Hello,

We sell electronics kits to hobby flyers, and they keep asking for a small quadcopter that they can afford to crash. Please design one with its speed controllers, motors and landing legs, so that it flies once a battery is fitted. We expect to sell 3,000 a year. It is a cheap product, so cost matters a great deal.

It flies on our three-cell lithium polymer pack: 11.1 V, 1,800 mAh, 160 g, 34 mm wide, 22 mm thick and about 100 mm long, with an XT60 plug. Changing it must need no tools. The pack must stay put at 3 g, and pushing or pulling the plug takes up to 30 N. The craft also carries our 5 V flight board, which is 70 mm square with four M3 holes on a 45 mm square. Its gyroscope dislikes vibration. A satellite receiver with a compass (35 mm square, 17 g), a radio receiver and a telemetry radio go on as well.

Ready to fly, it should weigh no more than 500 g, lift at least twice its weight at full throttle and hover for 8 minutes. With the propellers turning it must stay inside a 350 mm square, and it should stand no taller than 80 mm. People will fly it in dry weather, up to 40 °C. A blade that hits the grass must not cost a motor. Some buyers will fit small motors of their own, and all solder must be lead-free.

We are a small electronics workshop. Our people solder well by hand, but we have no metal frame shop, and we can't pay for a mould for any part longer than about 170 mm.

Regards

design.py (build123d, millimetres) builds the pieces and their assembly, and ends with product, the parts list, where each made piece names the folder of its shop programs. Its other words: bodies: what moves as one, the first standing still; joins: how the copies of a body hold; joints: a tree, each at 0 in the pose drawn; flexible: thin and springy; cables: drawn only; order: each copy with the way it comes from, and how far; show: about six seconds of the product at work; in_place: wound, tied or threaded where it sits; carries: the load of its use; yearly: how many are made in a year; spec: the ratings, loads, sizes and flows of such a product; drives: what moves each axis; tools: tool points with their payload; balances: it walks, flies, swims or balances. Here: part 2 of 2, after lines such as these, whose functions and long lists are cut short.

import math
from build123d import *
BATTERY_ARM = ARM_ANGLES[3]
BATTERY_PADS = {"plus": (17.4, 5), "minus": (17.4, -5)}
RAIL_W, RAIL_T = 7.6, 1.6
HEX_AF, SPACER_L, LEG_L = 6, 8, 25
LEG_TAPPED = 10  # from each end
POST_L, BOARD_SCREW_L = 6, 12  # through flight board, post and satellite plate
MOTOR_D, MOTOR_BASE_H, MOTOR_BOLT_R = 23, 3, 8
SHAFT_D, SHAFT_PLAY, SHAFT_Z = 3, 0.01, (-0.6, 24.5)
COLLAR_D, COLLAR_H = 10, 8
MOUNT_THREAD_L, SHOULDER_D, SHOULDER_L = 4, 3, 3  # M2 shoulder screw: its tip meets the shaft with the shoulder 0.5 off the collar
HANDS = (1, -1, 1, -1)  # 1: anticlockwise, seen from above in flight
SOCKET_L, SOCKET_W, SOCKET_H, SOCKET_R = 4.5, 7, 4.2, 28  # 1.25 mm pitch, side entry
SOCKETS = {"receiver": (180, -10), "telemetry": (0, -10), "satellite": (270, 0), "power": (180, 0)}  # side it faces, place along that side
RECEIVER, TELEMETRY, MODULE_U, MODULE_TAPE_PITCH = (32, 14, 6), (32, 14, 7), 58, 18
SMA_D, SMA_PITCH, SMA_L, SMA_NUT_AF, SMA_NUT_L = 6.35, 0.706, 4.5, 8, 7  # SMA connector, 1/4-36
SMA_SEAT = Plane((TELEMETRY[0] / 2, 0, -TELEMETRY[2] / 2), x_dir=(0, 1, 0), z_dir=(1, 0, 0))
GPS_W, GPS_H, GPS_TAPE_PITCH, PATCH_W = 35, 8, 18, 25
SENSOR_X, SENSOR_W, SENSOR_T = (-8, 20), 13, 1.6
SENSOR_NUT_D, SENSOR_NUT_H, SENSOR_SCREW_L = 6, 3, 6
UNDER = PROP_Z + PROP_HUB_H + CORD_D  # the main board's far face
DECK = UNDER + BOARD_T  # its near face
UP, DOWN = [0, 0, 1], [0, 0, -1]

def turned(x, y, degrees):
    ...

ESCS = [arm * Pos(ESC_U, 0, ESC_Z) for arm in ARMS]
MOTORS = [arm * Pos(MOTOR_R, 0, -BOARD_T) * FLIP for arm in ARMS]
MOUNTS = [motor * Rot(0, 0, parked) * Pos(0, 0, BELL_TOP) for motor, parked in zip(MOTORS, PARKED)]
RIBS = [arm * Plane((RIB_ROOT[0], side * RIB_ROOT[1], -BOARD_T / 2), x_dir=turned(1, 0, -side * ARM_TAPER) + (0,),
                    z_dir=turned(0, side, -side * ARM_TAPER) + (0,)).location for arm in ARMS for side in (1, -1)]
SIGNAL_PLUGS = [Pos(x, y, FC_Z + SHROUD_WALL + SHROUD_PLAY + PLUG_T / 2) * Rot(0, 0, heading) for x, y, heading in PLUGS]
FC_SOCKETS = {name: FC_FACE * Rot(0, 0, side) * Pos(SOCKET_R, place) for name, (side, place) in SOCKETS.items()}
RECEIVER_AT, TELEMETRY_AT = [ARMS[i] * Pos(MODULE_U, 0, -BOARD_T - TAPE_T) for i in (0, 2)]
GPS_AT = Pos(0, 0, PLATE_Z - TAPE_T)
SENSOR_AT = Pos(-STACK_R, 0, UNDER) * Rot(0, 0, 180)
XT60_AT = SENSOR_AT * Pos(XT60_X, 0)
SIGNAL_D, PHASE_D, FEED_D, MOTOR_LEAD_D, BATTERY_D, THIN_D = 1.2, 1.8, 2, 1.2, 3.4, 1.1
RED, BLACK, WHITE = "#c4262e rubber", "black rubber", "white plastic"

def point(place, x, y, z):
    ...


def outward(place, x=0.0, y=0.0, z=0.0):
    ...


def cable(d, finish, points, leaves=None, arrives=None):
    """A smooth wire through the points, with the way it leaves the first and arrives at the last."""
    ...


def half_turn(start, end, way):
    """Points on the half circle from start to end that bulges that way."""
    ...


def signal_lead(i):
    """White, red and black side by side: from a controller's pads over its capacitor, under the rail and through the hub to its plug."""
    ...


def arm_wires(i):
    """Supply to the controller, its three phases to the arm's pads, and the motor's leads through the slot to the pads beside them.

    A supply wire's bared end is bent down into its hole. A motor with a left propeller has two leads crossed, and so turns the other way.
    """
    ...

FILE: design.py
def to_socket(name, points, leaves):
    """A flat lead that ends in its plug on the flight board"""
    at = FC_SOCKETS[name]
    return cable(THIN_D, BLACK, [*points, point(at, 2, 0, -SOCKET_H / 2)], leaves, outward(at, x=-1))


def module_lead(name, at, size):
    """From a module on an arm, along the flight board's face and past a post."""
    return to_socket(name, [point(at, -size[0] / 2, 5, -5.4), point(at, -size[0] / 2 - 5, 7.4, -6.2), point(FC_SOCKETS[name], 5.6, -3.6, -SOCKET_H / 2)], outward(at, x=-1))


def turn_to_socket(name, start):
    """From a module beside the socket, by a half turn."""
    at = FC_SOCKETS[name]
    end, out = point(at, 2, 0, -SOCKET_H / 2), Vector(outward(at, x=1))
    lead = (start - end).dot(out)
    bend = half_turn(start + out * max(-lead, 0), end + out * max(lead, 0), out)
    return to_socket(name, [start, *bend[:-1]] if lead < 0 else bend, out)


def battery_lead(pole, finish, side, bend, arrives=None):
    """From the power module's pad along the hub's far face; its bared end is bent into the hub's hole"""
    start = point(SENSOR_AT, -SENSOR_NUT_D / 2 - 1, side * 2.2, -SENSOR_T - BATTERY_D / 2)
    end = Vector(*turned(*BATTERY_PADS[pole], BATTERY_ARM), UNDER - BATTERY_D / 2)
    return cable(BATTERY_D, finish, [start, *[(x, y, start.Z) for x, y in bend], end], outward(SENSOR_AT, x=-1), arrives)


def thread(male, d, z0, z1, x=0.0, y=0.0):
    return {"male": male, "d": d, "pitch": {2: 0.4, 3: 0.5, SMA_D: SMA_PITCH}[d], "from": [x, y, z0], "to": [x, y, z1]}


def copies(name, count, first=1):
    return [f"{name}-{k}" for k in range(first, first + count)]


def motor_fixed(n):
    return [f"Motor base-{n}", f"Motor stator-{n}", f"Motor winding-{n}", *copies("Bearing outer ring", 2, 2 * n - 1)]


def motor_turning(n):
    return [f"Motor {name}-{n}" for name in ("shaft", "bell", "flux ring", "magnets", "washer", "clip")] + copies("Bearing inner ring", 2, 2 * n - 1)


MOTOR = "brushless outrunner motor 1806, 1400 rpm/V, 11.1 V, 55 W peak"
FLIGHT_BOARD = "all-in-one flight board 70 x 70 mm on the 45 mm pattern, 5 V, with gyroscope, accelerometer and barometer"
GPS = "GPS receiver with patch antenna and compass, 5 V"
POWER_MODULE = "power module with right-angle male XT60 battery plug, 45 A current and voltage sensor, and 5 V 2 A switching regulator"
SERVO_PLUG = "servo plug, three ways at 2.54 mm, with crimp contacts"
SOLDER = "lead-free solder SAC305 (Sn96.5 Ag3 Cu0.5), no-clean flux core"  # the boards' tinning and paste are of the same alloy
NYLON = {"material": "PA6", "finish": "#d9e0dc plastic"}
ROTORS = range(1, 5)
PROPELLERS = ("Right propeller-1", "Left propeller-1", "Right propeller-2", "Left propeller-2")
FLIGHT_PARTS = ["Flight board-1", "Flight processor-1", *copies("Flight sensor", 3), *copies("Flight socket", len(SOCKETS)), *copies("Output header", 4), "USB socket-1"]
JUMPER_BEADS, BATTERY_BEADS, FEED_BEADS = copies("Round solder bead", 8), copies("Round solder bead", 2, 9), copies("Round solder bead", 8, 11)
PHASE_BEADS, MOTOR_BEADS = [[bead for i in range(4) for bead in copies("Pad solder bead", 3, 6 * i + first)] for first in (1, 4)]
RECEIVER_TAPE, TELEMETRY_TAPE, GPS_TAPE = copies("Tape pad", 2, 5), copies("Tape pad", 2, 7), copies("Tape pad", 4, 9)
BOARD_RINGS, HUB_RINGS = copies("Damping ring", 4), copies("Damping ring", 4, 5)


def spin(*turns):
    """Turns of rotors 1 to 4 so far, each in its own sense."""
    return {f"rotor {n}": 360 * hand * t for n, hand, t in zip(ROTORS, HANDS, turns)}


product = {
    "name": "Micro quadcopter on a circuit board frame",
    "yearly": 3000,
    "pieces": {
        "Main board": {"folder": "main_board", "material": "FR4", "finish": "#1fae78 mask"},
        "Rib": {"folder": "rib", "material": "FR4", "finish": "#efe9d2 mask"},
        "Rail": {"folder": "rail", "material": "FR4", "finish": "white mask"},
        "Jumper": {"folder": "jumper", "material": "copper", "finish": "tin"},
        "Controller board": {"folder": "controller_board", "material": "FR4", "finish": "#1d3a6e mask"},
        "Label": {"folder": "label", "material": "PET", "finish": "#cfd4dc plastic"},
        "Tape pad": {"folder": "tape_pad", "material": "foam", "finish": "dark grey foam"},
        "Damping ring": {"folder": "damping_ring", "material": "foam", "finish": "dark grey foam"},
        "Satellite plate": {"folder": "satellite_plate", "material": "FR4", "finish": "white mask"},
        "Propeller mount": {"folder": "propeller_mount", "material": "aluminium 6061-T6", "finish": "aluminium",
                            "threads": [{"male": False, "d": 2, "pitch": 0.4, "from": [0, side * COLLAR_D / 2, COLLAR_H / 2], "to": [0, side * SHAFT_D / 2, COLLAR_H / 2]} for side in (1, -1)]},
        "Right propeller": {"folder": "right_propeller", "material": "PA6-GF30", "finish": "black plastic"},
        "Left propeller": {"folder": "left_propeller", "material": "PA6-GF30", "finish": "black plastic"},
        "Leg": {"bought": "nylon hexagon standoff M3 x 25, female-female", **NYLON, "threads": [thread(False, 3, 0, LEG_TAPPED), thread(False, 3, LEG_L, LEG_L - LEG_TAPPED)]},
        "Spacer": {"bought": "nylon hexagon standoff M3 x 8, tapped through", **NYLON, "threads": [thread(False, 3, SPACER_L, 0)]},
        "Post": {"bought": "nylon hexagon standoff M3 x 6, tapped through", **NYLON, "threads": [thread(False, 3, POST_L, 0)]},
        "Stack screw": {"bought": "ISO7045 M3x20", **NYLON},
        "Board screw": {"bought": "ISO7045 M3x12", **NYLON},
        "Plate nut": {"bought": "ISO4032 M3", **NYLON},
        # Motor, mount and sensor screws go in with threadlocker, which is not listed as a join
        "Motor screw": {"bought": "ISO7045 M2x4"},
        "Mount screw": {"bought": "shoulder screw M2, shoulder 3 x 3, thread 4 long", "material": "bolt steel 23MnB4", "finish": "zinc steel",
                        "threads": [thread(True, 2, -SHOULDER_L, -SHOULDER_L - MOUNT_THREAD_L)]},
        "Sensor screw": {"bought": "ISO7045 M3x6"},
        "O-ring": {"bought": "O-ring 18 x 2.5, 70 Shore A, stretched", "material": "rubber EPDM", "finish": "black rubber"},
        "Strap": {"bought": "hook-and-loop strap 16 x 170 mm, 1.5 mm thick", "material": "PA6", "finish": "black plastic", "grams": 3},
        "Round solder bead": {"bought": SOLDER, "finish": "tin", "grams": 0.024},
        "Pad solder bead": {"bought": SOLDER, "finish": "tin", "grams": 0.038},
        "Capacitor": {"bought": "electrolytic capacitor 100 uF 16 V, 5 x 11", "finish": "#2b2630 plastic", "grams": 0.5},
        "Sleeve": {"bought": "clear heat-shrink tube, 0.2 mm wall", "material": "PVC", "finish": "clear", "flexible": True},
        "Signal plug": {"bought": SERVO_PLUG, "material": "PBT-GF30", "finish": "#2a2c30 plastic", "grams": 0.4},
        "Signal contact": {"bought": SERVO_PLUG, "material": "phosphor bronze", "finish": "tin"},
        "Output header": {"bought": FLIGHT_BOARD, "finish": "#2a2c30 plastic", "grams": 0.2},
        "Motor base": {"bought": MOTOR, "material": "aluminium 6061-T6", "finish": "aluminium",
                       "threads": [thread(False, 2, 0, MOTOR_BASE_H, *turned(MOTOR_BOLT_R, 0, 45 + 90 * k)) for k in range(4)]},
        "Motor stator": {"bought": MOTOR, "material": "electrical steel M270-35A", "finish": "#4c7a4a paint"},
        "Motor winding": {"bought": MOTOR, "material": "copper", "finish": "copper", "grams": 3},
        "Bearing outer ring": {"bought": MOTOR, "material": "bearing steel 100Cr6", "finish": "steel"},
        "Bearing inner ring": {"bought": MOTOR, "material": "bearing steel 100Cr6", "finish": "steel"},
        "Motor shaft": {"bought": MOTOR, "material": "stainless steel 420", "finish": "steel"},
        "Motor washer": {"bought": MOTOR, "material": "brass C260", "finish": "brass"},
        "Motor clip": {"bought": MOTOR, "material": "spring steel", "finish": "blackened steel"},
        "Motor bell": {"bought": MOTOR, "material": "aluminium 6061-T6", "finish": "aluminium"},
        "Motor flux ring": {"bought": MOTOR, "material": "mild steel S235", "finish": "blackened steel"},
        "Motor magnets": {"bought": MOTOR, "finish": "nickel", "grams": 3.8},
        "Flight board": {"bought": FLIGHT_BOARD, "finish": "#d8d2c0 plastic", "grams": 15},
        "Flight processor": {"bought": FLIGHT_BOARD, "finish": "black plastic", "grams": 0.7},
        "Flight sensor": {"bought": FLIGHT_BOARD, "finish": "black plastic", "grams": 0.1},
        "Flight socket": {"bought": FLIGHT_BOARD, "finish": "white plastic", "grams": 0.3},
        "USB socket": {"bought": FLIGHT_BOARD, "finish": "steel", "grams": 0.3},
        "Lead plug": {"bought": "keyed plug, 1.25 mm pitch", "finish": "white plastic", "grams": 0.1},
        "Receiver": {"bought": "2.4 GHz radio receiver, 5 V, combined pulse output", "finish": "#33363b plastic", "grams": 6},
        "Telemetry radio": {"bought": "telemetry radio 433 MHz, 5 V, 100 mW", "finish": "#24508c plastic", "grams": 11,
                            "threads": [{"male": True, "d": SMA_D, "pitch": SMA_PITCH, "from": list(SMA_SEAT.origin), "to": list(SMA_SEAT.offset(SMA_L).origin)}]},
        "Antenna": {"bought": "stub antenna 433 MHz, SMA", "finish": "black rubber", "grams": 3, "threads": [thread(False, SMA_D, 0, SMA_L + 1.2)]},
        "Satellite receiver": {"bought": GPS, "finish": "#c9b79a plastic", "grams": 17},
        "Compass": {"bought": GPS, "finish": "black plastic", "grams": 0.02},
        "Current sensor": {"bought": POWER_MODULE, "material": "FR4", "finish": "#33363b plastic", "grams": 6, "threads": [thread(False, 3, 0, -SENSOR_T - SENSOR_NUT_H)]},
        "Battery plug": {"bought": POWER_MODULE, "material": "PA6", "finish": "#2a2c30 plastic", "grams": 3.5},
    },
    "bodies": {"frame": ["Main board-1"],
               **{f"rotor {n}": [*motor_turning(n), f"Propeller mount-{n}", *copies("Mount screw", 2, 2 * n - 1), PROPELLERS[n - 1], f"O-ring-{n}"] for n in ROTORS}},
    "joins": [
        *[[rib, "Main board-1", "glue"] for rib in copies("Rib", 8)],
        *[["Strap-1", rail, "glue"] for rail in copies("Rail", 2)],
        *[[link, "Main board-1", "solder"] for link in (*copies("Jumper", 4), *JUMPER_BEADS, *BATTERY_BEADS, *FEED_BEADS, *PHASE_BEADS, *MOTOR_BEADS)],
        *[join for n in ROTORS for join in (
            [f"Capacitor-{n}", f"Controller board-{n}", "solder"], [f"Sleeve-{n}", f"Controller board-{n}", "press"], [f"Label-{n}", f"Sleeve-{n}", "glue"],
            [f"Tape pad-{n}", f"Sleeve-{n}", "glue"], [f"Tape pad-{n}", "Main board-1", "glue"], [f"Output header-{n}", f"Signal plug-{n}", "press"])],
        *[[part, "Flight board-1", "solder"] for part in FLIGHT_PARTS[1:]],
        ["Battery plug-1", "Current sensor-1", "solder"], ["Compass-1", "Satellite receiver-1", "solder"],
        *[[tape, piece, "glue"] for tapes, *pair in ((RECEIVER_TAPE, "Receiver-1", "Main board-1"), (TELEMETRY_TAPE, "Telemetry radio-1", "Main board-1"),
                                                     (GPS_TAPE, "Satellite receiver-1", "Satellite plate-1")) for tape in tapes for piece in pair],
        *[join for first, second in zip(BOARD_RINGS, HUB_RINGS) for join in ([first, "Flight board-1", "glue"], [first, second, "glue"], [second, "Main board-1", "glue"])],
        *[[plug, socket, "press"] for plug, socket in zip(copies("Lead plug", len(SOCKETS)), copies("Flight socket", len(SOCKETS)))],
    ],
    "joints": [{"name": f"rotor {n}", "type": "hinge", "on": "frame", "moves": f"rotor {n}", "at": list(MOTORS[n - 1].position), "axis": DOWN} for n in ROTORS],
    # Direct drive, 6.8 mN m an ampere. Hover at 450 g takes 0.012 N m at 8,100 rpm. Full throttle is 12,600 rpm, 0.029 N m, 4.5 A and
    # 2.7 N a rotor, 2.4 times the flying weight in all, and 50 W of the motor's 55. That holds on any charge: the flight board reads the battery's voltage and
    # limits each throttle to 11.1 V at the motor (88% at 12.6 V), and the whole current to 18 A. The propeller's wash cools its motor.
    "drives": [{"joint": f"rotor {n}", "by": [f"Motor stator-{n}", f"Motor magnets-{n}"], "rated": 0.02, "peak": 0.03, "speed": 12600 * 6, "brake": False} for n in ROTORS],
    "balances": True,
    # The payload is the 160 g flight battery. It lies between the rails in a strap that runs round them. Its lead stays on that side of the frame:
    # the XT60 is screwed fast beside it and lies flat, mouth outward, so that the battery's plug and lead stay off the ground when the craft stands on its legs.
    "tools": [{"on": "Rail-1", "at": [0, 0, DECK + SPACER_L + RAIL_T], "payload_kg": 0.16}],
    "carries": [{"on": ["Rail-1", "Rail-2"], "newtons": 5}],  # the battery at 3 g
    # 11.1 V, three lithium polymer cells, 8 A in hover, 18 A at full throttle: XT60 plug and shunt of the power module, 14 AWG to the hub's pads;
    #   the hub's copper and four jumpers, good for 40 A; 20 AWG to each 10 A controller. The flight board arms and disarms the motors; pulling the plug cuts everything.
    #   The fuse is still missing: before release the plus lead from power module to hub must get one. A blown fuse would drop the craft, so it must
    #   carry the 18 A and blow only on a short. The flight board watches current and voltage, and each controller its own supply.
    # Phases, 4.5 A at most: each controller's three half bridges, 20 AWG to the arm's pads, the motor's leads through the slot. No brake and no encoder.
    # 5 V, 0.3 A of 2 A, from the power module's switching regulator alone, which loses 0.3 W in open air: one flat lead to the flight board, with the current and voltage signals.
    # 5 V from the flight board: one flat lead each to receiver, telemetry radio, and satellite receiver with compass.
    # Throttle: white (pulse) and black (ground) of each controller's own lead, straight onto a keyed output of the flight board.
    #   Red meets no pin there, so the controllers' spare regulators are neither joined nor loaded.
    "cables": [
        *[wire for i in range(4) for wire in (*arm_wires(i), *signal_lead(i))],
        battery_lead("plus", RED, -1, ((-18.6, -0.2), (-12.4, -6.6))), battery_lead("minus", BLACK, 1, ((-21, -4),), (0.5, -0.8, 0.3)),
        module_lead("receiver", RECEIVER_AT, RECEIVER), module_lead("telemetry", TELEMETRY_AT, TELEMETRY),
        turn_to_socket("satellite", point(GPS_AT, 0, -GPS_W / 2, -THIN_D)), turn_to_socket("power", point(SENSOR_AT, 4.5, 0, -SENSOR_T - THIN_D / 2)),
    ],
    "order": [
        {"put": ["Main board-1"]},
        *[{"put": [rib], "from": outward(at, z=1), "travel": 20} for rib, at in zip(copies("Rib", 8), RIBS)],
        {"put": copies("Jumper", 4), "from": DOWN, "travel": 10},
        {"put": JUMPER_BEADS, "from": UP, "travel": 5},
        # Wires are soldered on before the sleeve, which goes on wide and is shrunk there
        *[step for n in ROTORS for step in (
            {"group": f"controller {n}", "steps": [
                {"put": [f"Controller board-{n}"]},
                {"put": [f"Capacitor-{n}"], "from": outward(ESCS[n - 1], x=-1), "travel": 10},
                {"put": [f"Sleeve-{n}"], "from": outward(ESCS[n - 1], x=1), "travel": 35},
                {"put": [f"Label-{n}"], "from": UP, "travel": 10},
                {"put": [f"Tape pad-{n}"], "from": DOWN, "travel": 10}]},
            {"put": [f"@controller {n}"], "from": UP, "travel": 20})],
        # The supply wires go into their holes as each controller comes down, and are soldered on the open far face
        {"put": FEED_BEADS, "from": DOWN, "travel": 10},
        {"put": PHASE_BEADS, "from": UP, "travel": 10},
        {"put": ["Current sensor-1", "Battery plug-1"], "from": DOWN, "travel": 25},
        {"put": ["Sensor screw-1"], "from": UP, "travel": 10},
        {"put": BATTERY_BEADS, "from": UP, "travel": 10},
        {"put": copies("Stack screw", 4), "from": DOWN, "travel": 25},
        {"put": copies("Spacer", 4), "from": UP, "travel": 20},
        {"group": "rails", "steps": [
            {"put": ["Strap-1"]},
            {"put": copies("Rail", 2), "from": [0, 1, 0], "travel": 40}]},
        {"put": ["@rails"], "from": UP, "travel": 20},
        {"put": copies("Leg", 4), "from": UP, "travel": 20},
        *[step for n in ROTORS for step in (
            {"put": [*motor_fixed(n), *motor_turning(n)], "from": DOWN, "travel": 20},
            {"put": copies("Motor screw", 4, 4 * n - 3), "from": UP, "travel": 15})],
        {"put": MOTOR_BEADS, "from": UP, "travel": 10},
        # No wire is soldered to the flight board: all that reaches it is plugged in afterwards
        {"group": "flight board", "steps": [
            {"put": FLIGHT_PARTS},
            {"put": copies("Board screw", 4), "from": UP, "travel": 15},
            {"put": copies("Post", 4), "from": DOWN, "travel": 15},
            {"put": ["Satellite plate-1"], "from": DOWN, "travel": 10},
            {"put": copies("Plate nut", 4), "from": DOWN, "travel": 10},
            {"put": GPS_TAPE, "from": DOWN, "travel": 10},
            {"put": ["Satellite receiver-1", "Compass-1"], "from": DOWN, "travel": 10},
            {"put": BOARD_RINGS, "from": UP, "travel": 10},
            {"put": HUB_RINGS, "from": UP, "travel": 10}]},
        {"put": ["@flight board"], "from": DOWN, "travel": 25},
        *[{"put": [f"Signal plug-{n}", *copies("Signal contact", 3, 3 * n - 2)], "from": outward(SIGNAL_PLUGS[n - 1], x=-1), "travel": 25} for n in ROTORS],
        {"put": [*RECEIVER_TAPE, *TELEMETRY_TAPE], "from": DOWN, "travel": 15},
        {"put": ["Receiver-1", "Telemetry radio-1"], "from": DOWN, "travel": 15},
        {"put": ["Antenna-1"], "from": outward(TELEMETRY_AT, x=1), "travel": 6},
        *[{"put": [plug], "from": outward(at, x=1), "travel": 8} for plug, at in zip(copies("Lead plug", len(SOCKETS)), FC_SOCKETS.values())],
        # Each motor's sense of turning is tried before its propeller goes on
        *[step for n in ROTORS for step in (
            {"put": [f"Propeller mount-{n}"], "from": DOWN, "travel": 15},
            {"put": [f"Mount screw-{2 * n - 1}"], "from": outward(MOUNTS[n - 1], y=1), "travel": 10},
            {"put": [f"Mount screw-{2 * n}"], "from": outward(MOUNTS[n - 1], y=-1), "travel": 10},
            {"put": [PROPELLERS[n - 1]], "from": DOWN, "travel": 15},
            {"put": [f"O-ring-{n}"], "in_place": "wound"})],  # stretched over the hub from screw to screw
    ],
    "show": [
        {"move": spin(0.5, 0, 0, 0), "seconds": 0.4}, {"move": spin(0.5, 0.5, 0, 0), "seconds": 0.4},
        {"move": spin(0.5, 0.5, 0.5, 0), "seconds": 0.4}, {"move": spin(0.5, 0.5, 0.5, 0.5), "seconds": 0.4},
        {"move": spin(1.5, 1.5, 1.5, 1.5), "seconds": 1, "steady": True}, {"move": spin(4.5, 4.5, 4.5, 4.5), "seconds": 1.4, "steady": True},
        {"move": spin(7.5, 6, 7.5, 6), "seconds": 1.1, "steady": True}, {"move": spin(9, 9, 10.5, 7.5), "seconds": 1.1, "steady": True},
    ],
    # Loads: full thrust on a full charge without the throttle limit; the battery's plug pushed on and pulled off.
    "spec": {"grams": 291, "volts": 11.1, "mates": [["Main board-1", "holes 45"]],
             "loads": [*[{"on": f"Motor base-{n}", "newtons": 3.4, "way": DOWN} for n in ROTORS],
                       *[{"on": "Battery plug-1", "newtons": 30, "way": outward(XT60_AT, x=way)} for way in (1, -1)]]},
}
